**Product brief: extruder for a hobby 3D printer**

**Who needs it and why**
- Hobbyists who build filament printers from kits, and owners who need a spare.
- They want one travelling head that feeds, melts and lays down the filament, with its feed motor on board.

**Business**
- 20,000 a year. A cheap product.
- Made by a small metalworking shop that saws, mills and turns. It has no moulds or casting dies, and assembles by hand with simple gauges.

**Must fit**
- Two parallel 8 mm rods, 80 mm apart.
- A 6 mm belt of 2 mm pitch, both ends fixed to the head, 23 mm to one side of the midline and 4 mm above the rods' centres. Its return run passes below.
- The printer's board: 12 V; up to 4 A for heating; 1.7 A a phase for a stepper motor; input for a 100 kΩ NTC sensor. The board regulates the heat and cuts it off on a fault.
- Spare NEMA 17 motors (M3 holes on a 31 mm square, 22 mm pilot, 5 mm shaft) and spare M6 nozzles.

**Targets**
- Prints 1.75 mm PLA at 190 to 210 °C through a 0.4 mm outlet.
- Pushes the filament with at least 20 N, and feeds no more than 0.2 mm per 1.8° motor step.
- Filament freed for a change with one hand, without tools, using no more than 30 N.
- Grip on the filament adjustable by the user.
- At most 110 mm across the rods, 65 mm along them and 110 mm high, without cables.
- Nozzle tip at least 25 mm below the rods' centres.
- At most 650 g.

**Loads and surroundings**
- Belt pull of 100 N; 50 N sideways when the nozzle hits a print; 150 N from a careless hand when freeing the filament.
- Indoors at 15 to 35 °C, with prints that run for many hours.
- Fingers must not reach fast-turning edges.

The designer's answer:

## What the brief comes down to

Two demands pull against each other. The filament must be molten at the nozzle and still stiff where it is gripped, a few centimetres higher. The head must also be short along the rods, although a motor, a feeder and cooling have to ride on it.

The load cases are 100 N at the belt, 23 mm off centre; 50 N sideways at the nozzle tip; and 150 N on whatever opens the grip.

## Layout choices

| Choice | Taken | Rejected, and why |
|---|---|---|
| Motor axis | across the rods | along the rods: the stack from screw heads to motor back is 83 mm, against 65 mm allowed |
| Drive | gear straight on the shaft | reduction: finer and stronger, but direct drive gives 0.18 mm a step and 61 N at standstill, without a second gear and its bearings |
| Grip | sprung lever with idler | fixed idler: cannot be opened by hand without tools |
| Hot path | steel throat with PTFE liner | all-metal: stands more heat, but needs a polished bore, and PLA stops at 210 °C |
| Motor mount | separate bar on the deck | rib in the carriage's extrusion: its screw holes lie 5.5 mm above the deck, so a drill would have to reach 40 mm across it |

Guard, fan, heatsink, bar and motor therefore stack along the motor's axis. Two long M3 screws hold them together. The hot end hangs through the deck, between the bearing housings.

## Feeding 1.75 mm filament

The gear is 11.4 mm outside. One turn feeds π × 11.4 = 36 mm, or 0.18 mm a step. A 0.35 N m motor pushes with 0.35 / 0.0057 = 61 N at standstill, which leaves room for the torque lost at speed.

The idler is a grooved 4 x 13 x 4 mm ball bearing, so it centres the filament on the teeth. The throat's mouth is 6.5 mm below the pinch, which leaves the filament little free length to buckle.

## Grip and release from one lever

The lever is a bell crank on one of the motor's upper screw holes. The spring acts 27 mm from the pivot and the idler 15.5 mm, a ratio of 1.74.

- **Spring:** 1 mm wire, 8 mm outside, 8.5 active coils. Rate = 79,000 / (8 × 7³ × 8.5) = 3.4 N/mm. Squeezed from 29.5 to 24 mm, measured on its axis under the leaning seat, it gives 19 N, so the idler presses with 33 N.
- **Adjuster:** an M4 screw through the lever, bearing on a loose seat. Each millimetre changes the idler's force by about 6 N. More than about 2 mm in, the release would take over 30 N, and up to about 45 N with the screw's head on the locknut. A collar 6.8 mm long, bonded under the head, therefore stops it 1 mm in.
- **Release:** 8° of swing opens the gap between gear and groove to 3.8 mm. A shoulder on the lever then lands on the motor's pilot, so the excess of a hard push goes into the pilot and not into the spring.

A thumb works 35 mm from the pivot. As set, it needs 19 × 27 / 35 = 15 N to start and about 24 N at the stop.

## Keeping heat below the deck

Between heater block and locknut, 5.3 mm of throat stands free, with a metal section of about 15 mm². In stainless steel, at 160 K difference, it carries 16 × 15e-6 × 160 / 0.0053 = 7 W. Aluminium conducts about ten times as well and would take more than the heater gives.

The liner runs from the nozzle to 4.5 mm inside the bar. The bar passes the heat to carriage and heatsink, and the fan runs constantly.

The throat also takes the nozzle's knock. At the nut, 50 N × 23.3 mm bends a section of 8.7 mm³ (thread root, 3.1 mm bore) to about 135 MPa. Annealed 303 yields at about 240 MPa. Since the throat is hollow, its nut gets only 1.5 N m. Even so, the nut pulls with about 1.5 / (0.2 × 0.006) = 1,250 N, which adds some 120 MPa just above it. That makes about 255 MPa, just over the annealed yield, so the throat is turned from cold-drawn 303 with a certified yield of at least 350 MPa. It wears tools faster.

Nozzle and throat meet halfway up the heater block and seal face to face. The nozzle's hexagon stays 0.5 mm clear of the block, so tightening loads the seal. The liner is cut 0.5 mm long and leaves no gap for melt.

## Running on the rods

Each rod gets two 24 mm linear bearings, 1 mm apart, which makes the carriage 49 mm long. The off-centre belt twists the head with 100 × 23 = 2,300 N mm. Over 25 mm between bearing centres and two rods, that is 46 N a bearing.

The belt loops round a web of 4 x 3 mm in each edge of the deck: 100 × 13.5 / 8 / 8 = 21 MPa.

## Pieces, materials and processes

Extrusion dies cost little when spread over 20,000 a year, and suit a shop without moulds. Extruding, hobbing, coiling, cold heading and surface finishing are ordered from outside.

| Piece | Material | Process | What it asks of the shape |
|---|---|---|---|
| Carriage | 6063-T6, anodised | hollow extrusion, sawn, bored, milled | one section along the rods |
| Mount bar | 6061-T6, anodised | sawn flat bar, milled, tapped | flat clamping faces |
| Lever | 6061-T6, anodised | L-shaped extrusion, milled | one outline |
| Heatsink | 6063-T6, anodised | finned extrusion, faced | tapered fins, round roots |
| Drive gear | brass C360 | turned, hobbed | hub below the tooth roots |
| Pivot sleeve | brass C360 | turned | flange at one end |
| Spring | music wire, zinc plated | coiled | closed ends |
| Spring seat | C10C steel, zinc plated | cold headed | no undercut |
| Adjuster's collar | brass C360 | turned | length that sets the stop |
| Throat | stainless 303, cold drawn | turned, threaded, drilled | square sealing end |
| Liner | PTFE | cut from tube | square ends |
| Heater block | 6061-T6 | sawn bar, drilled, reamed, tapped | one thread right through |
| Nozzle | brass C360 | turned from hexagon bar | thread relief |

**Bought:** motor, 40 mm fan and guard, linear bearings, idler, 12 V 40 W heater, thermistor, polyimide tape, lead clip and fasteners.

## Order of assembly

1. Bond the linear bearings into the carriage, on two gauge rods.
2. Screw the bar on from below.
3. Join throat, liner, block and nozzle. Screw them up into the bar against a gauge, and lock the nut.
4. Fit heater and thermistor, tape the leads and clip them.
5. Fix the gear on the motor's shaft, and set the motor on the deck with its pilot in the bar.
6. Stand spring and seat on the bar. Add the lever with its idler, and screw on the pivot. Without the adjuster the spring is free, so no jig is needed.
7. Add heatsink, fan and guard, and drive the long screws to 0.25 N m.
8. Fit the locknut, then the adjuster with the collar already bonded under its head, and set the grip.
9. Heat, and tighten the nozzle again.

## Check against the brief

| Target | Verdict |
|---|---|
| Rods, belt, NEMA 17, M6 | met: bores 80 mm apart; belt webs 23 mm off the midline, 4 mm above the rods' centres; 31 mm screw pitch, 22.2 mm seat for the pilot, 5 mm gear bore; M6 thread |
| Board | met: heater 40 / 12 = 3.3 A of 4 A, motor 1.7 A, 100 kΩ sensor |
| 190 to 210 °C | parts suit it; regulation, and cooling over long prints at 35 °C with the motor warming the bar, to be tested |
| Push 20 N | motor gives 61 N at standstill; bite of the teeth, with no more than the collar's 39 N at the idler, and push at speed to be tested |
| 0.2 mm a step | met: 0.18 mm |
| One hand, 30 N | met by the sum: 24 N as set, and 24 + 3.4 × 27 / 35 = 27 N with the adjuster 1 mm in, where its collar stops it; to be measured, as a spring 10% too stiff and friction at the pivot would use up the rest, and the collar lengthened if they do |
| Adjustable grip | met: about 6 to 39 N at the idler |
| Size | met: 100 across, 56 along, 104 mm high with adjuster backed out and no filament, of 110, 65 and 110 mm |
| Tip below rods | met: 29 mm, at least 25 asked |
| 650 g | met: about 590 g (motor 280, carriage 125, linear bearings 52, rest 130) |
| Belt 100 N | met: 21 MPa in the web, where 6063-T6 yields at about 170 MPa, and 46 N a bearing, which is rated for about 260 N |
| Nozzle 50 N | met by the sum: 135 MPa in the throat at the nut, and with the nut's pull about 255 MPa, against a certified yield of at least 350 MPa; to be tested |
| Hand 150 N | lever met, about 13 MPa at the adjuster against a yield of about 240 MPa; to be tested: the pivot sleeve, about 70 MPa besides its clamping, and the stop's contact, about 300 N |
| Fingers | met: gaps over the fan's blades are under 5 mm, and a standard test finger is 12 mm thick |
| Cheap | not costed; pieces, dies and assembly at 20,000 a year to be priced before release |

**Trade-offs I accept, and what stays open**
- The collar leaves the adjuster little inward travel. From about 1 mm out to 1 mm in, the idler presses with 27 to 39 N. With the filament's 20 N push at right angles to that, the shaft carries 34 to 44 N. Such a motor's shaft takes 35 to 50 N sideways, so the one bought is specified for 45 N at the gear, 11 mm from its face, and a weak spare must run with the adjuster 1 mm out. A spring 10% too stiff would make that 36 to 47 N, too much for either motor. This stays open: the spring's force needs a tolerance of 10%, the collar 0.5 mm more length or the bought motor a higher rating, and a weak spare its adjuster 1.5 mm out. The spring is safe from set: with the lever at its stop it gives at most 3.4 × (5.5 + 1 + 3.8) = 35 N, which is 8 × 35 × 7 × 1.2 / π = 750 MPa, and such wire stands about 900 MPa.
- PTFE limits the head to 230 °C, and the liner is a wear part.
- The head has no thermal fuse and relies on the printer's cut-off.
- The long screws hold both fan and motor, so the spring must be unloaded before a fan change.
- The bar has a wall of only 0.8 mm between two screw holes.

design.py (build123d, millimetres) builds the pieces and their assembly, and ends with product, the parts list, where each made piece names the folder of its shop programs. Its other words: bodies: what moves as one, the first standing still; joins: how the copies of a body hold; joints: a tree, each at 0 in the pose drawn; after: joints that move first; holds_by: the pair that keeps a setting, or hand, or load; flexible: thin and springy; stops: copies that meet at the end of a range; couples: gears, screws, belts and cables; followers: pushed along until they touch; springs: their two ends; cables: drawn only; order: each copy with the way it comes from, and how far; show: about six seconds of the product at work; stands: false if it is held, hung or bolted down; mounted: what a wall, door or bench holds; comes_out: pulls right out; part_of: the larger machine; seat: steadied by a rider; in_place: wound, tied or threaded where it sits; yearly: how many are made in a year; spec: the ratings, loads, sizes and flows of such a product. Part 1 of 2:

FILE: design.py
"""Direct-drive extruder for 1.75 mm filament, on a carriage for two 8 mm rods."""

from math import acos, cos, degrees, radians, tan

from build123d import *


ABOVE, BELOW = (Align.CENTER, Align.CENTER, Align.MIN), (Align.CENTER, Align.CENTER, Align.MAX)
M2_5, M3, M4, M6 = 2.5, 3, 4, 6
PITCH = {M2_5: 0.45, M3: 0.5, M4: 0.7, M6: 1}
M3_CLEAR, M6_CLEAR, EDGE = 3.4, 6.6, 0.3

# Screws: head diameter, head height, key, edge radius; then lengths
CAP_M3, CAP_M4, PAN_M3 = (5.5, 3, 2.5, 0.3), (7, 4, 3, 0.4), (5.6, 2.4, 0, 1.1)
BUTTON_M3, BUTTON_M4 = (5.7, 1.65, 2, 1.4), (7.6, 2.2, 2.5, 1.9)
SET_M2_5, SET_M3 = (0, 0, 1.3, 0), (0, 0, 1.5, 0)
MOUNT_SCREW_L = 25  # its end locates the spring, and is kept short, so that the seat clears it at any setting
LONG_SCREW_L = 45  # over two washers and a lock washer it ends 1.1 short of the bottom of the motor's thread
ADJUSTER_L, PIVOT_SCREW_L, IDLER_SCREW_L, GEAR_SCREW_L = 25, 16, 10, 3
HEATER_SCREW_L, KEEPER_SCREW_L, CLIP_SCREW_L = 4, 5, 8
WASHER_T, LOCK_WASHER_T, LOCKNUT_H = 0.5, 0.8, 3.2

# Carriage; the nozzle's tip is at z = 0
DECK_Z = 38.5
CARRIAGE_L, CARRIAGE_W, CARRIAGE_H, CARRIAGE_R = 100, 49, 19, 1
DECK_T, ARCH_TOP, ARCH_FOOT = 10, 54, 69
ROD_D, ROD_PITCH = 8, 80
BEARING_D, BEARING_L, CAGE_D = 15, 24, 12.4  # LM8UU, two on each rod
BEARING_SEAT, LEAD_IN = BEARING_D + 0.02, 0.25  # room for retaining compound; worn bearings are pushed right through
BELT_X, BELT_POCKET_W, BELT_POCKET_L = 23, 13.5, 10
WEB_DEPTH, WEB_T = 4, 3
BELT_SLOT = 6  # a 6 mm GT2 belt is looped through it, round the web
HEAD_BORE, HEAD_BORE_DEPTH = 6.5, 3  # sinks the mount screw's head

# Mount bar
BAR_W, BAR_L, BAR_H, BAR_CHAMFER = 16, 42, 12, 2
SCALLOP_D, SCALLOP_DEPTH = 22.2, 2.3  # takes the NEMA 17 pilot, and so lines the motor up with the screws
POCKET_D, POCKET_DEPTH = 8.5, 3  # keeps the spring's foot off the gear

# Motor: NEMA 17 face
MOTOR_X, MOTOR_W, MOTOR_L = 6, 42, 38
FRONT_CAP, STATOR_L, CAP_CHAMFER, STATOR_CHAMFER, LUG_H = 8, 21, 4, 6, 4
MOTOR_HOLES, PILOT_D, PILOT_H, SHAFT_D = 31, 22, 2, 5
MOTOR_THREAD = 4.5
SHAFT_L, SHAFT_FLAT, SHAFT_PLAY = 20, 2, 0.02  # the flat is measured from the axis
SOCKET_W, SOCKET_T, SOCKET_H, BOARD_T = 16, 5.5, 6, 1.2
AXIS_Z = DECK_Z + MOTOR_W / 2
SCREW_Z = AXIS_Z - MOTOR_HOLES / 2
PIVOT_Y, PIVOT_Z = MOTOR_HOLES / 2, AXIS_Z + MOTOR_HOLES / 2

# Drive gear, filament and idler
MODULE, TEETH, PRESSURE_ANGLE = 0.3, 36, 20
GEAR_D = MODULE * (TEETH + 2)
GEAR_L, TEETH_L, HUB_D = 11, 6, 10
HUB_MIDDLE = (TEETH_L + GEAR_L) / 2
GEAR_SCREW_X = -9  # its key passes between heatsink and spring
FILAMENT_D, FILAMENT_X = 1.75, -5
PINCHED_D = 1.66  # between teeth and idler
FILAMENT_Y = (GEAR_D + PINCHED_D) / 2
FILAMENT_L, STRAND_L = 59, 20  # an end of filament inside the head, and the strand ahead of it
IDLER_BORE, IDLER_D, IDLER_W, GROOVE_D, RACE_D = 4, 13, 4, 11, 6.5  # U604ZZ
IDLER_Y = FILAMENT_Y + (PINCHED_D + GROOVE_D) / 2

# Spring; its seat is a thimble on the adjuster's tip, and draws back into the lever until the spring is free
SPRING_X, SPRING_Y, SPRING_Z = -4, -11.5, DECK_Z + BAR_H - POCKET_DEPTH
SPRING_D, SPRING_WIRE, SPRING_COILS, SPRING_L = 8, 1, 8.5, 23.5
SPRING_FREE = 29.5
SEAT_D, SEAT_H, SPIGOT_D, SPIGOT_L, CUP_D, CUP_DEPTH = SPRING_D, 1.5, 5.5, 3, 4.2, 3.5
SEAT_DROP = 1  # from the lever's underside to the spring, as set
COLLAR_D, COLLAR_BORE, COLLAR_L = 7, 4.1, 6.8  # under the adjuster's head; stops it 1 further in than as set

# Lever; its origin is on the pivot, in its front face
LEVER_W, LEVER_L, LEVER_T, LEVER_CHAMFER, LEVER_TILT = 15.2, 41.5, 11, 2.5, 6.5
LEVER_PLAY, LEVER_SWING, LEVER_EMPTY = 0.2, 8, -2.5  # when empty, the idler rests on the gear
LEVER_X = MOTOR_X - LEVER_PLAY - LEVER_W
LEVER_AT = Location((LEVER_X, PIVOT_Y, PIVOT_Z), (-LEVER_TILT, 0, 0))
ADJUSTER_ARM, RELIEF, LIP_T = 26.3, 2.4, 4.5
FLUTES, FLUTE_PITCH, FLUTE_DEPTH = 14, 1, 0.2  # thumb grip on the chamfer
GRIP_AT = Location((LEVER_W / 2, (LEVER_T + LEVER_CHAMFER) / 2 - LEVER_L, (LEVER_T - LEVER_CHAMFER) / 2), (45, 0, 0))
STOP_L = 20  # a shoulder on the lever's back lands on the motor's pilot at full swing
STOP_Z = Vector(0, -PIVOT_Y, AXIS_Z - PIVOT_Z).rotate(Axis.X, LEVER_TILT - LEVER_SWING).Z + PILOT_D / 2
ARM_R, CROOK_R, RELIEF_R, BOSS_H = 4, 1, 4.5, 0.5  # short arm
PIVOT_D, RECESS_D, RECESS_DEPTH = 6, 8, 4.5
SLEEVE_D, SLEEVE_BORE, SLEEVE_L, FLANGE_D, FLANGE_T = PIVOT_D - 0.05, 3.2, 12, 7.5, 1
SEAT_BORE, SEAT_BORE_DEPTH = 9, 5
ENTRY_D, ENTRY_MOUTH, ENTRY_ANGLE = M4 - PITCH[M4], 5, 60
IDLER_AT = Vector(FILAMENT_X + IDLER_W / 2 - LEVER_X, IDLER_Y - PIVOT_Y, AXIS_Z - PIVOT_Z).rotate(Axis.X, LEVER_TILT)
ENTRY_AT = Vector(FILAMENT_X - LEVER_X, FILAMENT_Y - PIVOT_Y, LEVER_T / 2)
ADJUSTER_AT = Vector(SPRING_X - LEVER_X, -ADJUSTER_ARM, LEVER_T / 2)

# Heatsink and fan
SINK_X, SINK_W, SINK_T, SINK_BASE = MOTOR_X - BAR_W, 40, 12, 2.2
FIN_GAPS, FIN_PITCH, FIN_TIP, FIN_ROOT, TIP_R, ROOT_R = 12, 3.25, 0.9, 1.3, 0.4, 0.9
TIP_STOCK = 0.5  # the round tips are faced off, so that the fan bears on flats
NOTCH, NOTCH_R, NOTCH_FLOOR = 9, 3.5, 2
SINK_HOLE = 12  # room for the gear's hub
FAN_W, FAN_T, FAN_R, FAN_BORE, FAN_HOLES = 40, 10.5, 3, 38, 32  # standard 40 mm frame
FAN_HUB, FAN_HOLE_D, BLADES = 24, 4.3, 7
FAN_X, FAN_Z = SINK_X - SINK_T - FAN_T, AXIS_Z + 0.2  # within the play of its holes on the long screws

# Guard
GUARD_WIRE, GUARD_RISE, OUTER_RING_R, INNER_RING_R = 1.3, 3.5, 14.5, 9
EYE_R, EYE_ANGLE, LEG_ANGLE, KNEE_R = 3, 295, 30, 10
CRANK_FROM, CRANK_TO, CRANK_R = 3.3, 6.4, 2
SET_DOWN = 0.2  # the wires sink into each other at the welds

# Hot end
NOZZLE_L, NOZZLE_HEAD, NOZZLE_AF, NOZZLE_TIP, NOZZLE_ANGLE = 13, 7.5, 8, 1, 80
NECK_D, NECK_L = 4.6, 1.1  # thread relief
BORE_D, OUTLET_D, OUTLET_L, DRILL_POINT = 2, 0.4, 1, 118
FUNNEL_Z = OUTLET_L + (BORE_D - OUTLET_D) / 2 / tan(radians(DRILL_POINT / 2))
THROAT_L, THREAD_CHAMFER, THROAT_MOUTH = 40, 0.6, 3.6
LINER_D, LINER_L, LINER_SEAT = 3, 30, 3.1  # the liner slides in cold, and swells to fill its seat where it is hot
LINER_SQUEEZE = 0.5  # cut long, so that the nozzle presses it home and leaves no gap
BLOCK_W, BLOCK_H, BLOCK_EDGE = 20, 10, 5  # nozzle and throat take half its thread each, and seal face to face
HEATER_D, HEATER_PLAY, HEATER_Y = 6, 0.04, 7.5
SENSOR_D, SENSOR_L, SENSOR_HOLE, SENSOR_DEPTH, SENSOR_Y = 2, 4, 2.2, 6, -2.8  # bedded in heat paste
KEEPER_Y, KEEPER_DEPTH = 0.7, 5
TAIL_GAP, TAIL_Z = 0.8, 2.2  # the thermistor's sleeved tails pass either side of the keeper, squeezed by its washer
KEEPER_H = TAIL_GAP + WASHER_T + BUTTON_M3[1]

# Leads: taped tight from the block to a clip, which squeezes the bundle by 0.3 and takes their pull
HEATER_LEAD, SENSOR_LEAD, FAN_LEAD = 1.7, 1, 1.3
TAPE_T, BULGE_ANGLE = 0.15, 40
PACKED_D, BUNDLE_D, BUNDLE_R, BUNDLE_RISE = 2 * HEATER_LEAD, 5.1, 3.5, 0.6
CLIP_D, CLIP_T, CLIP_W, CLIP_HOLE, CLIP_REACH = 4.8, 1.2, 9.5, 4.3, 10  # 3/16 inch P-clip
CLIP_X, CLIP_Y, CLIP_Z = 7, (CARRIAGE_W + CLIP_D) / 2 + CLIP_T, DECK_Z - 4
BUNDLE_START = Vector(FILAMENT_X + BLOCK_W / 2 + KEEPER_H + TAPE_T, FILAMENT_Y + HEATER_Y, NOZZLE_L + BUNDLE_RISE)
BUNDLE_Z, BUNDLE_END = DECK_Z - DECK_T - 3, Vector(CLIP_X, CLIP_Y, 51)
# The bundle turns back 2 short of the belt's return run, which passes through the arch under the anchors
BUNDLE = [BUNDLE_START, BUNDLE_START + (2.8, 0, 0), (18.5, -4, BUNDLE_Z), (CLIP_X, CLIP_Y, BUNDLE_Z), BUNDLE_END]
CUFF_D, CUFF_L, CUFF_SHIFT = 7.2, 6, 0.8  # the last turns take in the fan's leads
FAN_LEADS_AT = [Vector((BUNDLE_D + FAN_LEAD + TAPE_T) / 2, 0).rotate(Axis.Z, 180 + angle) for angle in (12, -12)]


def carriage_section():
    with BuildSketch(Plane.XZ) as section:
        Rectangle(CARRIAGE_L, CARRIAGE_H, align=(Align.CENTER, Align.MAX))
        Polygon((-ARCH_FOOT / 2, -CARRIAGE_H), (ARCH_FOOT / 2, -CARRIAGE_H), (ARCH_TOP / 2, -DECK_T),
                (-ARCH_TOP / 2, -DECK_T), align=None, mode=Mode.SUBTRACT)
        fillet(section.vertices(), CARRIAGE_R)
    return section.sketch


def make_carriage():
    with BuildPart() as carriage:
        extrude(carriage_section(), CARRIAGE_W / 2, both=True)
        with Locations(Plane.XZ), Locations((0, -CARRIAGE_H / 2)), GridLocations(ROD_PITCH, 0, 2, 1):
            Hole(BEARING_SEAT / 2)
        chamfer(carriage.edges(Select.LAST).filter_by(GeomType.CIRCLE), LEAD_IN)
        # Belt anchors: a pocket from above and one from below leave a web in each edge
        for floor, way in ((-WEB_DEPTH, 1), (-WEB_DEPTH - WEB_T, -1)):
            with BuildSketch(Plane.XY.offset(floor)):
                with Locations((BELT_X, 0)), GridLocations(0, CARRIAGE_W, 1, 2):
                    RectangleRounded(BELT_POCKET_W, 2 * BELT_POCKET_L, BELT_SLOT / 2)
            extrude(amount=way * CARRIAGE_H, mode=Mode.SUBTRACT)
        with BuildSketch():
            with Locations((BELT_X, 0)), GridLocations(0, CARRIAGE_W - 2 * BELT_POCKET_L + BELT_SLOT, 1, 2):
                SlotOverall(BELT_POCKET_W, BELT_SLOT)
        extrude(amount=-CARRIAGE_H, mode=Mode.SUBTRACT)
        with Locations((FILAMENT_X, FILAMENT_Y)):
            Hole(M6_CLEAR / 2)
        with Locations(Location((SPRING_X, SPRING_Y, -DECK_T), (180, 0, 0))):
            CounterBoreHole(M3_CLEAR / 2, HEAD_BORE / 2, HEAD_BORE_DEPTH)
        with Locations(Location((CLIP_X - CLIP_REACH, CARRIAGE_W / 2, CLIP_Z - DECK_Z), (-90, 0, 0))):
            Hole(M4 / 2, CLIP_SCREW_L)
    return carriage.part


def make_mount_bar():
    with BuildPart() as bar:
        Box(BAR_W, BAR_L, BAR_H, align=(Align.MAX, Align.CENTER, Align.MIN))
        chamfer(bar.edges().filter_by(Axis.X).group_by(Axis.Z)[0], BAR_CHAMFER)
        with Locations(Plane.YZ), Locations((0, SCREW_Z - DECK_Z)), GridLocations(MOTOR_HOLES, 0, 2, 1):
            Hole(M3_CLEAR / 2)
        with Locations(Plane.YZ), Locations((0, AXIS_Z - DECK_Z)):
            Hole(SCALLOP_D / 2, SCALLOP_DEPTH)
        with Locations((FILAMENT_X - MOTOR_X, FILAMENT_Y)):
            Hole(M6 / 2)
        with Locations((SPRING_X - MOTOR_X, SPRING_Y, BAR_H)):
            CounterBoreHole(M3 / 2, POCKET_D / 2, POCKET_DEPTH)
    return bar.part


def lever_outline():
    with BuildSketch(Plane.YZ) as outline:
        half, end, foot = LEVER_T / 2, LEVER_T / 2 - LEVER_L, IDLER_AT.Z - LEVER_T / 2
        Polygon((half, half), (end, half), (end, -half), (-half, -half), (-half, foot), (half, foot), align=None)
        fillet(outline.vertices().sort_by_distance((-half, -half))[0], CROOK_R)
        fillet(outline.vertices().group_by(Axis.Y)[0], ARM_R)
        chamfer(outline.vertices().sort_by_distance((end, half))[0], LEVER_CHAMFER)
    return outline.sketch


def make_lever():
    with BuildPart() as lever:
        extrude(lever_outline(), LEVER_W)
        # The short arm is set back for the idler; a boss carries its inner ring
        with BuildSketch(Plane.YZ):
            with Locations((0, -LEVER_T / 2)):
                Rectangle(LEVER_L, LEVER_L, align=(Align.CENTER, Align.MAX))
        extrude(amount=IDLER_AT.X + BOSS_H, mode=Mode.SUBTRACT)
        with Locations(Location(IDLER_AT, (0, 90, 0))):
            Cylinder(RACE_D / 2, BOSS_H, align=ABOVE)
            Hole(M4 / 2)
        # The back clears the motor's pilot, but for a lip and the stop's shoulder
        with BuildSketch(Plane.YZ.offset(LEVER_W)):
            with Locations((-STOP_L, LEVER_T / 2 - LIP_T)):
                RectangleRounded(LEVER_L, LEVER_L, RELIEF_R, align=Align.MAX)
            with Locations((0, STOP_Z)):
                Rectangle(LEVER_L, LEVER_L, align=(Align.CENTER, Align.MAX))
        extrude(amount=-RELIEF, mode=Mode.SUBTRACT)
        with BuildSketch(Plane(GRIP_AT * Rot(90, 0, 0))), GridLocations(FLUTE_PITCH, 0, FLUTES, 1):
            RegularPolygon(FLUTE_DEPTH, 4)
        extrude(amount=LEVER_CHAMFER, both=True, mode=Mode.SUBTRACT)
        with Locations(Plane.ZY):
            CounterBoreHole(PIVOT_D / 2, RECESS_D / 2, RECESS_DEPTH)
        with Locations(ENTRY_AT):
            CounterSinkHole(ENTRY_D / 2, ENTRY_MOUTH / 2, LEVER_T, ENTRY_ANGLE)
        with Locations(Location(ADJUSTER_AT - (0, 0, LEVER_T), (180, 0, 0))):
            CounterBoreHole(M4 / 2, SEAT_BORE / 2, SEAT_BORE_DEPTH)
    return lever.part


def make_pivot_sleeve():
    with BuildPart() as sleeve:
        with BuildSketch():
            Circle(SLEEVE_D / 2)
        extrude(amount=SLEEVE_L)
        chamfer(sleeve.edges().sort_by(Axis.Z)[-1], EDGE)
        with BuildSketch():
            Circle(FLANGE_D / 2)
        extrude(amount=FLANGE_T)
        Hole(SLEEVE_BORE / 2)
    return sleeve.part


def make_spring():
    with BuildPart() as spring:
        with BuildSketch():
            Circle(SPRING_D / 2)
            Circle(SPRING_D / 2 - SPRING_WIRE, mode=Mode.SUBTRACT)
        extrude(amount=SPRING_L)
    return spring.part


def make_spring_seat():
    with BuildPart() as seat:
        Cylinder(SEAT_D / 2, SEAT_H, align=ABOVE)
        Cylinder(SPIGOT_D / 2, SPIGOT_L, align=BELOW)
        with Locations((0, 0, SEAT_H)):
            Hole(CUP_D / 2, CUP_DEPTH)
        fillet(seat.edges().filter_by(GeomType.CIRCLE), EDGE)
    return seat.part


def make_adjuster_collar():
    with BuildPart() as collar:
        Cylinder(COLLAR_D / 2, COLLAR_L, align=ABOVE)
        Hole(COLLAR_BORE / 2)
        chamfer(collar.edges().filter_by(GeomType.CIRCLE), EDGE)  # clears the radius under the screw's head
    return collar.part


def make_drive_gear():
    pitch_r = MODULE * TEETH / 2
    base_r, root_r = pitch_r * cos(radians(PRESSURE_ANGLE)), pitch_r - 1.25 * MODULE

    def involute(r):
        return degrees(tan(acos(base_r / r)) - acos(base_r / r))

    flank = [Vector(r, 0).rotate(Axis.Z, 90 / TEETH + involute(pitch_r) - involute(r))
             for r in (base_r, (base_r + pitch_r) / 2, pitch_r, GEAR_D / 2)]
    with BuildSketch() as tooth:
        with BuildLine():
            Line((0, 0), flank[0])
            Spline(flank)
            mirror(about=Plane.XZ)
            ThreePointArc(flank[-1], (GEAR_D / 2, 0), (flank[-1].X, -flank[-1].Y))
        make_face()
    with BuildPart() as gear:
        with BuildSketch():
            Circle(root_r)
            with PolarLocations(0, TEETH, 90):
                add(tooth.sketch)
        extrude(amount=TEETH_L)
        Cylinder(HUB_D / 2, GEAR_L, align=ABOVE)
        chamfer(gear.edges().sort_by(Axis.Z)[-1], EDGE)
        Hole(SHAFT_D / 2)
        with Locations(Location((HUB_D / 2, 0, HUB_MIDDLE), (0, 90, 0))):
            Hole(M2_5 / 2, HUB_D / 2)
    return gear.part


def heatsink_section():
    """As extruded."""
    height, mouth, root = SINK_T + TIP_STOCK, (FIN_PITCH - FIN_TIP) / 2, (FIN_PITCH - FIN_ROOT) / 2
    with BuildSketch() as gap:
        Polygon((-height, -mouth), (-SINK_BASE, -root), (-SINK_BASE, root), (-height, mouth), align=None)
        fillet(gap.vertices().group_by(Axis.X)[-1], ROOT_R)
    with BuildSketch(Plane.XZ) as section:
        Rectangle(height, SINK_W, align=(Align.MAX, Align.CENTER))
        with GridLocations(0, FIN_PITCH, 1, FIN_GAPS):
            add(gap.sketch, mode=Mode.SUBTRACT)
        fillet(section.vertices().group_by(Axis.X)[0], TIP_R)
    return section.sketch


def make_heatsink():
    with BuildPart() as heatsink:
        extrude(heatsink_section(), SINK_W / 2, both=True)
        split(bisect_by=Plane.YZ.offset(-SINK_T))
        # The fins are cut away round the long screws
        with BuildSketch(Plane.YZ.offset(-NOTCH_FLOOR)):
            with Locations((0, -SINK_W / 2)), GridLocations(SINK_W, 0, 2, 1):
                RectangleRounded(2 * NOTCH, 2 * NOTCH, NOTCH_R)
        extrude(amount=-SINK_T, mode=Mode.SUBTRACT)
        with Locations(Plane.YZ):
            Hole(SINK_HOLE / 2)
            with Locations((0, SCREW_Z - AXIS_Z)), GridLocations(MOTOR_HOLES, 0, 2, 1):
                Hole(M3_CLEAR / 2)
    return heatsink.part


def make_throat():
    with BuildPart() as throat:
        Cylinder(M6 / 2, THROAT_L, align=ABOVE)
        chamfer(throat.edges().filter_by(GeomType.CIRCLE), THREAD_CHAMFER)
        Hole(LINER_SEAT / 2, LINER_L)
        with Locations((0, 0, THROAT_L)):
            CounterSinkHole(BORE_D / 2, THROAT_MOUTH / 2, counter_sink_angle=60)
    return throat.part


def make_liner():
    with BuildPart() as liner:
        Cylinder(LINER_D / 2, LINER_L + LINER_SQUEEZE, align=ABOVE)
        Hole(BORE_D / 2)
    return liner.part


def make_heater_block():
    with BuildPart() as block:
        with Locations((0, BLOCK_W / 2 - BLOCK_EDGE)):
            Box(BLOCK_W, BLOCK_W, BLOCK_H)
        Hole(M6 / 2)
        with Locations(Plane.YZ.offset(BLOCK_W / 2)):
            with Locations((HEATER_Y, 0)):
                Hole(HEATER_D / 2)
            with Locations((SENSOR_Y, 0)):
                Hole(SENSOR_HOLE / 2, SENSOR_DEPTH)
            with Locations((KEEPER_Y, 0)):
                Hole(M3 / 2, KEEPER_DEPTH)
        with Locations(Plane.ZX.offset(BLOCK_W - BLOCK_EDGE)):
            Hole(M3 / 2, BLOCK_W - BLOCK_EDGE - HEATER_Y)  # for the heater's set screw
    return block.part

def make_nozzle():
    cone_r = NOZZLE_TIP / 2 + NOZZLE_HEAD * tan(radians(NOZZLE_ANGLE / 2))
    with BuildPart() as nozzle:
        with BuildSketch():
            RegularPolygon(NOZZLE_AF / 2, 6, major_radius=False)
        extrude(amount=NOZZLE_HEAD)
        Cone(NOZZLE_TIP / 2, cone_r, NOZZLE_HEAD, align=ABOVE, mode=Mode.INTERSECT)
        with BuildSketch(Plane.XY.offset(NOZZLE_HEAD)):
            Circle(NECK_D / 2)
        extrude(amount=NECK_L)
        with BuildSketch(Plane.XY.offset(NOZZLE_L)):
            Circle(M6 / 2)
        extrude(amount=NOZZLE_HEAD + NECK_L - NOZZLE_L)
        chamfer(nozzle.edges().sort_by(Axis.Z)[-1], THREAD_CHAMFER)
        with BuildSketch(Plane.XZ):
            Polygon((0, 0), (OUTLET_D / 2, 0), (OUTLET_D / 2, OUTLET_L), (BORE_D / 2, FUNNEL_Z),
                    (BORE_D / 2, NOZZLE_L), (0, NOZZLE_L), align=None)
        revolve(axis=Axis.Z, mode=Mode.SUBTRACT)
    return nozzle.part

# Bought parts


def make_motor():
    with BuildSketch(Plane.YZ) as cap:
        Rectangle(MOTOR_W, MOTOR_W)
        chamfer(cap.vertices(), CAP_CHAMFER)
    with BuildSketch() as stator:
        Rectangle(MOTOR_W, MOTOR_W)
        chamfer(stator.vertices(), STATOR_CHAMFER)
        fillet(stator.vertices(), 3)
    seam = offset(stator.sketch, -0.15)
    with BuildPart() as motor:
        extrude(cap.sketch, FRONT_CAP)
        extrude(Pos(MOTOR_L, 0) * cap.sketch, FRONT_CAP + STATOR_L - MOTOR_L)
        chamfer(motor.edges().group_by(Axis.X)[-1], 0.5)
        # Laminated stator, with a seam at every second sheet
        for sheet in range(2 * STATOR_L + 1):
            with BuildSketch(Plane.YZ.offset(FRONT_CAP + sheet / 2)):
                add(stator.sketch if sheet % 2 else seam)
        loft(ruled=True)
        # A lug on the rear cap backs the board
        lug_x = FRONT_CAP + STATOR_L + SOCKET_T + BOARD_T
        with Locations((lug_x, 0, MOTOR_W / 2)):
            Box(MOTOR_L - lug_x, SOCKET_W, 2 * LUG_H, align=(Align.MIN, Align.CENTER, Align.CENTER))
        fillet(motor.edges().group_by(Axis.Z)[-1].sort_by(Axis.X)[-1], 0.8)
        with Locations(Plane.ZY):
            Cylinder(PILOT_D / 2, 2 * PILOT_H)
            Hole(SHAFT_D / 2 + 0.05, FRONT_CAP + STATOR_L + 0.1)
            with GridLocations(MOTOR_HOLES, MOTOR_HOLES, 2, 2):
                Hole(M3 / 2, MOTOR_THREAD)
        # Sunk heads of the tie screws
        with BuildSketch(Plane.YZ.offset(MOTOR_L)), GridLocations(MOTOR_HOLES, MOTOR_HOLES, 2, 2):
            Circle(M3)
            Circle(M3 - EDGE, mode=Mode.SUBTRACT)
            with PolarLocations(0, 2, 0, 180):
                Rectangle(M3, M3 / 4)
        extrude(amount=-1.5, mode=Mode.SUBTRACT)
    return motor.part


def make_motor_shaft():
    with BuildPart() as shaft:
        with BuildSketch(Plane.YZ.offset(-SHAFT_L)):
            Circle((SHAFT_D - SHAFT_PLAY) / 2)
        extrude(amount=SHAFT_L + FRONT_CAP + STATOR_L)
        with Locations((-PILOT_H - 1, 0, SHAFT_FLAT)):
            Box(SHAFT_L, SHAFT_D, SHAFT_D, align=(Align.MAX, Align.CENTER, Align.MIN), mode=Mode.SUBTRACT)
    return shaft.part


def make_motor_socket():
    """Six ways at 2 mm pitch (PH series)."""
    with BuildPart() as socket:
        Box(SOCKET_T, SOCKET_W, SOCKET_H, align=ABOVE)
        with BuildSketch(Plane.XY.offset(SOCKET_H)):
            Rectangle(SOCKET_T - 1.6, SOCKET_W - 2)
            with Locations((-SOCKET_T / 2, 0)):
                Rectangle(2, SOCKET_W / 2)
            with GridLocations(0, 2, 1, 6):
                Rectangle(0.5, 0.5, mode=Mode.SUBTRACT)
        extrude(amount=1 - SOCKET_H, mode=Mode.SUBTRACT)
    return socket.part


def make_motor_board():
    with BuildPart() as board:
        Box(BOARD_T, SOCKET_W, SOCKET_H - 0.5, align=(Align.MIN, Align.CENTER, Align.MIN))
    return board.part


def make_fan():
    with BuildPart() as fan:
        with BuildSketch():
            RectangleRounded(FAN_W, FAN_W, FAN_R)
            Circle(FAN_BORE / 2, mode=Mode.SUBTRACT)
            with GridLocations(FAN_HOLES, FAN_HOLES, 2, 2):
                Circle(FAN_HOLE_D / 2, mode=Mode.SUBTRACT)
        extrude(amount=FAN_T)
        # Four struts carry the bearing tube
        with BuildSketch():
            Circle(FAN_HUB / 2)
            with PolarLocations((FAN_HUB + FAN_BORE) / 4, 4, 45):
                Rectangle((FAN_BORE - FAN_HUB) / 2 + 1, 2)
        extrude(amount=1.5)
        Cylinder(4, FAN_T - 3, align=ABOVE)
        with Locations((0, 0, FAN_T)):
            Hole(1.05, FAN_T - 1)
    return fan.part


def make_impeller():
    low, high = 2, FAN_T - 0.3
    with BuildPart() as blade:
        for z, angle in ((low + 0.5, 0), (high - 0.5, 35)):
            with BuildSketch(Plane.XY.offset(z)), PolarLocations(FAN_BORE / 2 - 0.6, 1, angle):
                Rectangle(8, 1.4, align=(Align.MAX, Align.CENTER))
        loft()
    with BuildPart() as impeller:
        with Locations((0, 0, high)):
            Cylinder(FAN_HUB / 2, high - low, align=BELOW)
        fillet(impeller.edges().sort_by(Axis.Z)[-1], 0.4)
        Hole(4.2, FAN_T - 2.9)
        with Locations((0, 0, high)):
            Cylinder(1, high - low, align=BELOW)
        with PolarLocations(0, BLADES):
            add(blade.part)
    return impeller.part


def guard_leg_path():
    """Centre line: an eye, a crank up over the rings, a knee, a crank down, an eye."""
    out = Vector(0, 1).rotate(Axis.Z, -LEG_ANGLE)
    centre = Vector(FAN_HOLES / 2, FAN_HOLES / 2)
    neck = centre + out.rotate(Axis.Z, 90) * EYE_R
    tip = centre + out.rotate(Axis.Z, 90 - EYE_ANGLE) * EYE_R
    knee = neck - out * (neck.Y / out.Y - KNEE_R * tan(radians(LEG_ANGLE))) + (0, 0, GUARD_RISE)
    with BuildLine() as path:
        FilletPolyline(knee, neck - out * CRANK_TO + (0, 0, GUARD_RISE), neck - out * CRANK_FROM, neck, radius=CRANK_R)
        TangentArc(neck, tip, tangent=out)
        mirror(about=Plane.XZ)
        TangentArc(knee, (knee.X, -knee.Y, knee.Z), tangent=-out)
    return path.wire()


def make_fan_guard():
    path = guard_leg_path()
    with BuildPart() as guard:
        with BuildSketch(Plane(path @ 0, z_dir=path % 0)):
            Circle(GUARD_WIRE / 2)
        sweep(path=path)
        mirror(about=Plane.YZ)
        with Locations((0, 0, GUARD_RISE - GUARD_WIRE + SET_DOWN)):
            Torus(OUTER_RING_R, GUARD_WIRE / 2)
            Torus(INNER_RING_R, GUARD_WIRE / 2)
    return guard.part


def make_ring(bore, outside, length):
    """Washers, bearing rings and sleeves."""
    with BuildPart() as ring:
        Cylinder(outside / 2, length, align=ABOVE)
        Hole(bore / 2)
    return ring.part


def make_bearing_cage():
    """Retainer with a wiper at each end and four rows of balls."""
    ball = 1.6
    with BuildPart() as cage:
        with Locations((0, 0, BEARING_L / 2)):
            Cylinder(CAGE_D / 2, BEARING_L - 0.6)
            Hole(ROD_D / 2)
            Cylinder(ROD_D / 2 + 0.3, BEARING_L - 3, mode=Mode.SUBTRACT)
            with Locations((0, 0, -BEARING_L / 2), (0, 0, BEARING_L / 2)):
                Cylinder(ROD_D / 2 + 0.5, 1.4, mode=Mode.SUBTRACT)  # the wipers' lips are set back
            with PolarLocations((ROD_D + ball) / 2, 4, 45), Locations(Plane.YZ), GridLocations(0, ball, 1, 10):
                Sphere(ball / 2)
    return cage.part


def make_idler():
    groove_r = 1.2
    with BuildPart() as idler:
        Cylinder(IDLER_D / 2, IDLER_W)
        Torus(GROOVE_D / 2 + groove_r, groove_r, mode=Mode.SUBTRACT)
        Hole(RACE_D / 2 + 0.05)
        with Locations((0, 0, -IDLER_W / 2), (0, 0, IDLER_W / 2)):
            Cylinder(5, 0.6, mode=Mode.SUBTRACT)  # sunk shields
    return idler.part


def make_heater():
    with BuildPart() as heater:
        Cylinder((HEATER_D - HEATER_PLAY) / 2, BLOCK_W, align=BELOW)
    return heater.part


def make_thermistor():
    with BuildPart() as thermistor:
        Cylinder(SENSOR_D / 2, SENSOR_L, align=ABOVE)
        fillet(thermistor.edges().sort_by(Axis.Z)[0], 0.8)
    return thermistor.part


def tail_points(side):
    """From the bead out of its hole, then along the block's face past the keeper."""
    face, z = (BLOCK_W + TAIL_GAP) / 2, side * TAIL_GAP / 2
    return [(BLOCK_W / 2 - SENSOR_DEPTH + SENSOR_L, SENSOR_Y, z), (face, SENSOR_Y, z),
            (face, KEEPER_Y - M3 / 2, side * TAIL_Z), (face, KEEPER_Y + M3, side * TAIL_Z)]


def make_thermistor_tails():
    with BuildPart() as tails:
        with BuildLine():
            FilletPolyline(tail_points(1), radius=0.7)
        with BuildSketch(Plane(tail_points(1)[0], z_dir=(1, 0, 0))):
            Circle(SENSOR_LEAD / 2)
        sweep()
        mirror(about=Plane.XY)
    return tails.part


def make_block_tape():
    half, middle = BLOCK_W / 2, BLOCK_W / 2 - BLOCK_EDGE
    with BuildPart() as tape:
        with Locations((0, middle)):
            Box(BLOCK_W + 2 * TAPE_T, BLOCK_W + 2 * TAPE_T, BLOCK_H)
            Box(BLOCK_W, BLOCK_W, BLOCK_H, mode=Mode.SUBTRACT)
        # It bulges over the keeper's head, and keeps that from turning
        extrude(tape.faces().sort_by(Axis.X)[-1], KEEPER_H, taper=BULGE_ANGLE)
        with BuildSketch(Plane.YZ.offset(half)), Locations((middle, 0)):
            Rectangle(BLOCK_W, BLOCK_H - TAPE_T)
        extrude(amount=KEEPER_H, taper=BULGE_ANGLE, mode=Mode.SUBTRACT)
        # The turns cross at the front, lap and leave a bare vee
        with BuildSketch(Plane.XZ.offset(BLOCK_EDGE)):
            Polygon((-7, BLOCK_H / 2), (-3.5, 0), (8, -2.5), (0, 1.5), align=None)
        extrude(amount=2 * TAPE_T)
        with BuildSketch(Plane.XZ):
            Polygon((-7, BLOCK_H / 2), (0, 1.5), (half, BLOCK_H / 2), align=None)
        extrude(amount=half, mode=Mode.SUBTRACT)
        # They part round the leads and the heater's set screw
        with BuildSketch(Plane.YZ), Locations((HEATER_Y, BUNDLE_RISE)):
            Circle(PACKED_D / 2)
        with BuildSketch(Plane.ZX):
            Circle(M3)
        extrude(amount=BLOCK_W, mode=Mode.SUBTRACT)
    return tape.part


def bundle_path():
    with BuildLine() as path:
        FilletPolyline([Vector(point) - BUNDLE_START for point in BUNDLE], radius=BUNDLE_R)
    return path.wire()


def make_lead_tape():
    path = bundle_path()
    with BuildPart() as tape:
        with BuildSketch(Plane.YZ):
            Circle(BUNDLE_D / 2)
            Circle(PACKED_D / 2, mode=Mode.SUBTRACT)
        sweep(path=path)
        with BuildSketch(Plane(BUNDLE_END - BUNDLE_START)):
            with Locations((-CUFF_SHIFT, 0)):
                Circle(CUFF_D / 2)
            Circle(PACKED_D / 2, mode=Mode.SUBTRACT)
            with Locations(FAN_LEADS_AT):
                Circle(FAN_LEAD / 2, mode=Mode.SUBTRACT)
        extrude(amount=-CUFF_L)
    return tape.part


def make_lead_clip():
    outside = CLIP_D / 2 + CLIP_T
    with BuildPart() as clip:
        with BuildSketch(Plane.XZ.offset(outside)):
            Rectangle(CLIP_REACH, CLIP_W, align=(Align.MAX, Align.CENTER))
            with Locations((-CLIP_REACH, 0)):
                Circle(CLIP_W / 2)
                Circle(CLIP_HOLE / 2, mode=Mode.SUBTRACT)
        extrude(amount=-2 * CLIP_T)
        Cylinder(outside, CLIP_W)
        Hole(CLIP_D / 2)
    return clip.part


def make_filament():
    with BuildPart() as filament:
        with BuildSketch(Plane.XY.offset(STRAND_L)):
            Circle(FILAMENT_D / 2)
        extrude(amount=FILAMENT_L)
        Cylinder(OUTLET_D / 2 - 0.02, STRAND_L, align=ABOVE)
    return filament.part


def make_screw(d, length, head_d, head_h, key, edge_r):
    """ISO 4762 and ISO 7380; with no head, ISO 4026; with no key, ISO 7045."""
    with BuildPart() as screw:
        Cylinder(d / 2, length, align=BELOW)
        chamfer(screw.edges().sort_by(Axis.Z)[0], 0.12 * d)
        if head_h:
            Cylinder(head_d / 2, head_h, align=ABOVE)
            fillet(screw.edges().sort_by(Axis.Z)[-1], edge_r)
        with BuildSketch(Plane.XY.offset(head_h)):
            if key:
                RegularPolygon(key / 2, 6, major_radius=False)
            else:
                with PolarLocations(0, 2, 0, 180):
                    Rectangle(d, d / 4)
        extrude(amount=-0.4 * d, mode=Mode.SUBTRACT)
    return screw.part


def make_nut(d, flats, height):
    """ISO 4032."""
    with BuildPart() as nut:
        Cylinder(0.6 * flats, height, align=ABOVE)
        chamfer(nut.edges().filter_by(GeomType.CIRCLE), 0.11 * flats)
        with BuildSketch():
            RegularPolygon(flats / 2, 6, major_radius=False)
        extrude(amount=height, mode=Mode.INTERSECT)
        Hole(d / 2)
    return nut.part


MOTOR_AT = Pos(MOTOR_X, 0, AXIS_Z)
SOCKET_AT = MOTOR_AT * Pos(FRONT_CAP + STATOR_L + SOCKET_T / 2, 0, MOTOR_W / 2)
GEAR_AT = Plane((GEAR_SCREW_X + HUB_MIDDLE, 0, AXIS_Z), x_dir=(0, 0, 1), z_dir=(-1, 0, 0)).location
GEAR_SCREW_AT = GEAR_AT * Location((SHAFT_FLAT + GEAR_SCREW_L, 0, HUB_MIDDLE), (0, 90, 0))
SLEEVE_AT = Location((MOTOR_X - SLEEVE_L, PIVOT_Y, PIVOT_Z), (0, 90, 0))
RACE_AT = LEVER_AT * Location(IDLER_AT, (0, -90, 0))
LOCKNUT_AT = LEVER_AT * Pos(ADJUSTER_AT)
SEAT_AT = LOCKNUT_AT * Pos(0, 0, -LEVER_T - SEAT_DROP)
MOUNT_SCREW_AT = Location((SPRING_X, SPRING_Y, DECK_Z - DECK_T + HEAD_BORE_DEPTH), (180, 0, 0))
FAN_AT = Plane((FAN_X + FAN_T, 0, FAN_Z), x_dir=(0, -1, 0), z_dir=(-1, 0, 0)).location
BLOCK_AT = Pos(FILAMENT_X, FILAMENT_Y, NOZZLE_L)
HEATER_SCREW_AT = BLOCK_AT * Location((0, HEATER_Y + (HEATER_D - HEATER_PLAY) / 2 + HEATER_SCREW_L, 0), (-90, 0, 0))
LEADS_AT = BLOCK_AT * Location((BLOCK_W / 2, 0, 0), (0, 90, 0))
KEEPER_AT = LEADS_AT * Pos(0, KEEPER_Y, TAIL_GAP)
CLIP_SCREW_AT = Location((CLIP_X - CLIP_REACH, CARRIAGE_W / 2 + 2 * CLIP_T, CLIP_Z), (-90, 0, 0))
BEARINGS_AT = [Location((x * ROD_PITCH / 2, y * CARRIAGE_W / 2, DECK_Z - CARRIAGE_H / 2), (y * 90, 0, 0))
               for y in (-1, 1) for x in (-1, 1)]
WASHERS_AT = [Location((FAN_X - GUARD_WIRE, y * MOTOR_HOLES / 2, SCREW_Z), (0, -90, 0)) for y in (-1, 1)]

if __name__ == "__main__":
    bearing, cage = make_ring(CAGE_D, BEARING_D, BEARING_L), make_bearing_cage()
    washer, long_screw = make_ring(3.2, 7, WASHER_T), make_screw(M3, LONG_SCREW_L, *CAP_M3)
    lock_washer = make_ring(3.1, 6.2, LOCK_WASHER_T)  # pressed flat and without its split
    assembly = Compound(children=[
        Pos(0, 0, DECK_Z) * make_carriage(),  # Carriage-1
        *[place * bearing for place in BEARINGS_AT],  # Linear bearing
        *[place * cage for place in BEARINGS_AT],  # Bearing cage
        Pos(MOTOR_X, 0, DECK_Z) * make_mount_bar(),  # Mount bar-1
        MOUNT_SCREW_AT * make_screw(M3, MOUNT_SCREW_L, *PAN_M3),  # Mount screw-1
        MOTOR_AT * make_motor(),  # Motor-1
        MOTOR_AT * make_motor_shaft(),  # Motor shaft-1
        SOCKET_AT * make_motor_socket(),  # Motor socket-1
        SOCKET_AT * Pos(SOCKET_T / 2, 0) * make_motor_board(),  # Motor board-1
        GEAR_AT * make_drive_gear(),  # Drive gear-1
        GEAR_SCREW_AT * make_screw(M2_5, GEAR_SCREW_L, *SET_M2_5),  # Gear set screw-1
        LEVER_AT * make_lever(),  # Lever-1
        SLEEVE_AT * make_pivot_sleeve(),  # Pivot sleeve-1
        SLEEVE_AT * Rot(180, 0, 0) * make_screw(M3, PIVOT_SCREW_L, *CAP_M3),  # Pivot screw-1
        RACE_AT * make_ring(IDLER_BORE, RACE_D, IDLER_W),  # Idler inner ring-1
        RACE_AT * Pos(0, 0, IDLER_W / 2) * make_idler(),  # Idler-1
        RACE_AT * Pos(0, 0, IDLER_W) * make_screw(M4, IDLER_SCREW_L, *BUTTON_M4),  # Idler screw-1
        Pos(SPRING_X, SPRING_Y, SPRING_Z) * make_spring(),  # Spring-1
        SEAT_AT * make_spring_seat(),  # Spring seat-1
        SEAT_AT * Pos(0, 0, SEAT_H - CUP_DEPTH + ADJUSTER_L) * make_screw(M4, ADJUSTER_L, *CAP_M4),  # Adjuster-1
        SEAT_AT * Pos(0, 0, SEAT_H - CUP_DEPTH + ADJUSTER_L - COLLAR_L) * make_adjuster_collar(),  # Adjuster collar-1
        LOCKNUT_AT * make_nut(M4, 7, LOCKNUT_H),  # Locknut-1
        Pos(SINK_X, 0, AXIS_Z) * make_heatsink(),  # Heatsink-1
        FAN_AT * make_fan(),  # Fan-1
        FAN_AT * make_impeller(),  # Impeller-1
        FAN_AT * Pos(0, 0, FAN_T + GUARD_WIRE / 2) * make_fan_guard(),  # Fan guard-1
        *[place * Pos(0, 0, n * WASHER_T) * washer for n in (0, 1) for place in WASHERS_AT],  # Washer
        *[place * Pos(0, 0, 2 * WASHER_T) * lock_washer for place in WASHERS_AT],  # Lock washer
        *[place * Pos(0, 0, 2 * WASHER_T + LOCK_WASHER_T) * long_screw for place in WASHERS_AT],  # Long screw
        BLOCK_AT * make_throat(),  # Throat-1
        BLOCK_AT * Pos(0, 0, -LINER_SQUEEZE / 2) * make_liner(),  # Liner-1
        Location((FILAMENT_X, FILAMENT_Y, DECK_Z - DECK_T), (180, 0, 0)) * make_nut(M6, 10, 5.2),  # Throat nut-1
        BLOCK_AT * make_heater_block(),  # Heater block-1
        Pos(FILAMENT_X, FILAMENT_Y) * make_nozzle(),  # Nozzle-1
        LEADS_AT * Pos(0, HEATER_Y) * make_heater(),  # Heater-1
        HEATER_SCREW_AT * make_screw(M3, HEATER_SCREW_L, *SET_M3),  # Heater set screw-1
        LEADS_AT * Pos(0, SENSOR_Y, -SENSOR_DEPTH) * make_thermistor(),  # Thermistor-1
        BLOCK_AT * make_thermistor_tails(),  # Thermistor tails-1
        KEEPER_AT * washer,  # Washer-5
        KEEPER_AT * Pos(0, 0, WASHER_T) * make_screw(M3, KEEPER_SCREW_L, *BUTTON_M3),  # Keeper screw-1
        BLOCK_AT * make_block_tape(),  # Block tape-1
        Pos(BUNDLE_START) * make_lead_tape(),  # Lead tape-1
        Pos(CLIP_X, CLIP_Y, CLIP_Z) * make_lead_clip(),  # Lead clip-1
        CLIP_SCREW_AT * make_screw(M4, CLIP_SCREW_L, *BUTTON_M4),  # Clip screw-1
        Pos(FILAMENT_X, FILAMENT_Y, FUNNEL_Z) * make_filament(),  # Filament-1
    ])


def cable(d, finish, *points):
    """A lead through the points; its far end goes to the printer's board."""
    points = [Vector(p) for p in points]
    ways = [(b - a).normalized() for a, b in zip(points[:1] + points, points[1:] + points[-1:])]
    return {"d": d, "finish": finish, "through": [["frame", p, way] for p, way in zip(points, ways)]}

def hot_lead(d, finish, side, start, lay, *beyond):
    """From the heater block through the tape, in which it lies at lay, then behind the motor."""
    path, across = Pos(BUNDLE_START) * bundle_path(), Plane.YZ
    points = [BLOCK_AT.position + start]
    for t in [n / 40 for n in range(41)]:
        across = Plane(path @ t, x_dir=across.y_dir.cross(path % t), z_dir=path % t)
        points.append(across.from_local_coords(Vector(lay) * side))
    return cable(d, finish, *points, *[Vector(p) + Vector(0.4, 0, -0.3) * side * d for p in beyond])


def fan_lead(finish, lay, shift):
    """From the fan's frame along the deck, up through the tape's last turns, then behind the motor."""
    start = Vector(FAN_X + FAN_T - 2, FAN_W / 2, FAN_Z - 11) + (0, 0, shift[2])
    before = [start + (1, 3, -0.5), *[Vector(p) + shift for p in ((-12, 25, 44), (0, 27, 42))]]
    beyond = (8, 26, 61), (17, 24, 72), (25.5, 24, 79.5), (30, 24, 83.5), (39, 24, 87.5), (49.5, 24, 93.5), (63, 24, 104.5)
    taped = [BUNDLE_END + lay - (0, 0, z) for z in range(CUFF_L, -1, -1)]
    return cable(FAN_LEAD, finish, start, *before, *taped, *[Vector(p) + shift for p in beyond])


def made(folder, material, finish, *threads):
    return {"folder": folder, "material": material, "finish": finish} | ({"threads": threads} if threads else {})


def thread(male, d, start, end):
    return {"male": male, "d": d, "pitch": PITCH[d], "from": start, "to": end}


def put(way, travel, *copies):
    return {"put": copies, "from": way, "travel": travel}


UP, DOWN, FRONT, REAR, NEAR, FAR = (0, 0, 1), (0, 0, -1), (-1, 0, 0), (1, 0, 0), (0, -1, 0), (0, 1, 0)
LEVER_UP = LEVER_AT.z_axis.direction

MOTOR = "stepper motor NEMA 17 42x38, 1.8 deg, 1.7 A, 0.35 Nm, with 6-way socket, shaft rated for 45 N sideways 11 mm from its face"
FAN = "fan 40x40x10.5 12 V 1.2 W, with 4.3 mm holes"
THERMISTOR = "2 mm glass bead thermistor NTC 100 kOhm B3950 300 C, with 1 mm glass-fibre sleeves"
BEARING = "linear ball bearing LM8UU 8x15x24"
IDLER = "U-groove ball bearing U604ZZ 4x13x4"
TAPE = "polyimide tape with high-temperature silicone adhesive, 260 C"
ANODISED = "black anodised"
FEED_ANGLE, UNLOAD_ANGLE = 200, 720
SEAT_IN = ADJUSTER_L + SEAT_H - CUP_DEPTH - SEAT_DROP - LEVER_T - LOCKNUT_H - COLLAR_L  # until the collar is on the locknut
SEAT_OUT = SEAT_BORE_DEPTH + SEAT_DROP - SEAT_H
PRELOAD_IN, PRELOAD_OUT = SEAT_IN / PITCH[M4] * 360, ADJUSTER_L / PITCH[M4] * 360

product = {
    "name": "Direct-drive 3D printer extruder",
    "yearly": 20000,
    "part_of": "3D printer",
    "stands": False,
    # The bearings are not held still: they run along the printer's two rods, pulled by its belt
    "mounted": [f"Linear bearing-{n}" for n in (1, 2, 3, 4)],
    "pieces": {
        "Carriage": made("carriage", "aluminium 6063-T6", ANODISED),
        "Mount bar": made("mount_bar", "aluminium 6061-T6", ANODISED,
                          thread(False, M6, (FILAMENT_X - MOTOR_X, FILAMENT_Y, 0), (FILAMENT_X - MOTOR_X, FILAMENT_Y, BAR_H))),
        "Lever": made("lever", "aluminium 6061-T6", ANODISED,
                      thread(False, M4, ADJUSTER_AT, ADJUSTER_AT - (0, 0, LEVER_T - SEAT_BORE_DEPTH))),
        "Heatsink": made("heatsink", "aluminium 6063-T6", ANODISED),
        "Drive gear": made("drive_gear", "brass C360", "brass"),
        "Pivot sleeve": made("pivot_sleeve", "brass C360", "brass"),
        "Spring": made("spring", "spring steel", "zinc steel"),  # music wire
        "Spring seat": made("spring_seat", "cold-heading steel C10C", "zinc steel"),
        "Adjuster collar": made("adjuster_collar", "brass C360", "brass"),
        # The throat's bar is cold drawn, with a certified yield of at least 350 MPa
        "Throat": made("throat", "stainless steel 303", "stainless steel", thread(True, M6, (0, 0, 0), (0, 0, THROAT_L))),
        "Liner": made("liner", "PTFE", "white plastic") | {"flexible": True},
        "Heater block": made("heater_block", "aluminium 6061-T6", "aluminium",
                             thread(False, M6, (0, 0, -BLOCK_H / 2), (0, 0, BLOCK_H / 2))),
        "Nozzle": made("nozzle", "brass C360", "brass", thread(True, M6, (0, 0, NOZZLE_HEAD + NECK_L), (0, 0, NOZZLE_L))),
        "Linear bearing": {"bought": BEARING, "finish": "bright steel", "material": "bearing steel 100Cr6", "grams": 10},
        "Bearing cage": {"bought": BEARING, "finish": "black plastic", "grams": 3},
        # Only the motor's caps are aluminium; its stator is steel and copper
        "Motor": {"bought": MOTOR, "finish": "black paint", "material": "aluminium A380", "grams": 272, "threads": [
            thread(False, M3, (0, y * MOTOR_HOLES / 2, z * MOTOR_HOLES / 2), (MOTOR_THREAD, y * MOTOR_HOLES / 2, z * MOTOR_HOLES / 2))
            for y in (-1, 1) for z in (-1, 1)]},
        "Motor shaft": {"bought": MOTOR, "finish": "bright steel", "material": "steel C45"},
        "Motor socket": {"bought": MOTOR, "finish": "#f0f0e4 plastic", "grams": 0.4},
        "Motor board": {"bought": MOTOR, "finish": "#3fa060 plastic", "grams": 0.3},
        "Idler": {"bought": IDLER, "finish": "bright steel", "material": "bearing steel 100Cr6"},
        "Idler inner ring": {"bought": IDLER, "finish": "bright steel", "material": "bearing steel 100Cr6"},
        "Fan": {"bought": FAN, "finish": "black plastic", "material": "PBT-GF30 V0", "grams": 9},
        "Impeller": {"bought": FAN, "finish": "black plastic", "material": "PBT-GF30 V0", "grams": 5},
        "Fan guard": {"bought": "wire finger guard 40 mm, hard-drawn steel, chrome plated", "finish": "chrome", "material": "steel"},
        "Heater": {"bought": "cartridge heater 6x20 12 V 40 W", "finish": "stainless steel", "material": "stainless steel 304", "grams": 3},
        # The printer's board regulates the heater by the thermistor, and cuts it off on a fault
        "Thermistor": {"bought": THERMISTOR, "finish": "clear", "material": "glass"},
        "Thermistor tails": {"bought": THERMISTOR, "finish": "#e8e6de plastic", "material": "glass-fibre braid", "flexible": True},
        # The tape is wound in many turns, tight on block and leads
        "Block tape": {"bought": TAPE, "finish": "#d8c610 plastic", "material": "polyimide", "flexible": True},
        "Lead tape": {"bought": TAPE, "finish": "#8a4410 plastic", "material": "polyimide", "flexible": True},
        "Lead clip": {"bought": "nylon P-clip 4.8 mm, for an M4 screw", "finish": "black plastic", "material": "PA6", "flexible": True},
        # The filament is the user's, and is used up; its strand is molten and runs 19 times as fast
        "Filament": {"bought": "printer filament 1.75 mm", "finish": "orange plastic", "grams": 0.2},
        "Mount screw": {"bought": "ISO7045 M3x25", "finish": "stainless steel"},  # with threadlocker
        "Pivot screw": {"bought": "ISO4762 M3x16", "finish": "stainless steel"},  # with threadlocker
        "Long screw": {"bought": "ISO4762 M3x45", "finish": "stainless steel"},  # with threadlocker
        "Adjuster": {"bought": "ISO4762 M4x25", "finish": "stainless steel"},
        "Idler screw": {"bought": "ISO7380 M4x10", "finish": "stainless steel"},  # with threadlocker
        "Clip screw": {"bought": "ISO7380 M4x8", "finish": "stainless steel"},  # with threadlocker
        "Keeper screw": {"bought": "ISO7380 M3x5", "finish": "stainless steel"},
        "Gear set screw": {"bought": "ISO4026 M2.5x3"},  # with threadlocker
        "Heater set screw": {"bought": "ISO4026 M3x4"},
        "Locknut": {"bought": "ISO4032 M4", "finish": "stainless steel"},
        "Throat nut": {"bought": "ISO4032 M6", "finish": "stainless steel"},
        "Washer": {"bought": "ISO7089 M3", "finish": "stainless steel"},
        "Lock washer": {"bought": "split lock washer DIN 127 M3", "finish": "stainless steel", "material": "stainless spring steel 301"},
    },
    "bodies": {
        "frame": ["Carriage-1"],
        "rotor": ["Motor shaft-1", "Drive gear-1", "Gear set screw-1"],
        "lever": ["Lever-1", "Idler inner ring-1", "Idler screw-1"],
        "idler": ["Idler-1"],
        "adjuster": ["Adjuster-1", "Adjuster collar-1"],
        "locknut": ["Locknut-1"],
        "seat": ["Spring seat-1"],
        "impeller": ["Impeller-1"],
        "filament": ["Filament-1"],
    },
    "joins": [
        *[[f"Linear bearing-{n}", "Carriage-1", "glue"] for n in (1, 2, 3, 4)],
        ["Block tape-1", "Heater block-1", "glue"],
        ["Lead tape-1", "Block tape-1", "glue"],
        ["Lead clip-1", "Lead tape-1", "clamp"],
        ["Adjuster collar-1", "Adjuster-1", "glue"],
    ],
    "joints": [
        {"name": "feed", "type": "hinge", "on": "frame", "moves": "rotor", "at": MOTOR_AT.position, "axis": REAR},
        # The filament runs on for as long as its spool lasts
        {"name": "filament", "type": "slide", "on": "frame", "moves": "filament", "at": BLOCK_AT.position, "axis": DOWN,
         "range": [-FILAMENT_L - STRAND_L, STRAND_L], "comes_out": True},
        # The lever opens at any time; only its closing past 0 waits for the filament to be drawn out
        {"name": "release", "type": "hinge", "on": "frame", "moves": "lever", "at": SLEEVE_AT.position, "axis": REAR,
         "range": [LEVER_EMPTY, LEVER_SWING], "after": {"feed": UNLOAD_ANGLE}},
        {"name": "idler", "type": "hinge", "on": "lever", "moves": "idler", "at": RACE_AT.position, "axis": REAR},
        {"name": "preload", "type": "screw", "on": "lever", "moves": "adjuster", "at": LOCKNUT_AT.position, "axis": LEVER_UP,
         "pitch": PITCH[M4], "range": [-PRELOAD_IN, PRELOAD_OUT], "comes_out": True, "after": {"lock": PRELOAD_IN},
         "holds_by": ["Locknut-1", "Lever-1"]},
        {"name": "lock", "type": "screw", "on": "adjuster", "moves": "locknut", "at": LOCKNUT_AT.position, "axis": LEVER_UP,
         "pitch": PITCH[M4], "range": [0, PRELOAD_IN]},
        {"name": "seat", "type": "slide", "on": "lever", "moves": "seat", "at": SEAT_AT.position, "axis": -LEVER_UP,
         "range": [-SEAT_OUT, SEAT_IN]},
        {"name": "fan", "type": "hinge", "on": "frame", "moves": "impeller", "at": FAN_AT.position, "axis": FRONT},
    ],
    "stops": [
        {"joint": "release", "at": LEVER_EMPTY, "between": ["Idler-1", "Drive gear-1"]},
        {"joint": "release", "at": LEVER_SWING, "between": ["Lever-1", "Motor-1"]},
        {"joint": "seat", "at": -SEAT_OUT, "between": ["Spring seat-1", "Lever-1"]},
        {"joint": "preload", "at": -PRELOAD_IN, "between": ["Locknut-1", "Lever-1"]},
        {"joint": "lock", "at": PRELOAD_IN, "between": ["Locknut-1", "Adjuster collar-1"]},
    ],
    "couples": [  # the gear's teeth bite into the filament, and hold more than friction would
        {"follows": "filament", "drive": "feed", "between": ["Filament-1", "Drive gear-1"], "friction": True},
        {"follows": "idler", "drive": "filament", "between": ["Idler-1", "Filament-1"], "friction": True},
    ],
    "followers": [{"joint": "seat", "between": ["Spring seat-1", "Adjuster-1"], "toward": -1}],
    # As set, the spring's 19 N press the idler on with 33 N; fully preloaded and with the lever pressed, its coils are still open
    "springs": [{"copy": "Spring-1", "from": ["frame", (SPRING_X, SPRING_Y, SPRING_Z)],
                 "to": ["seat", (SPRING_X, SPRING_Y, SPRING_Z + SPRING_L)]}],
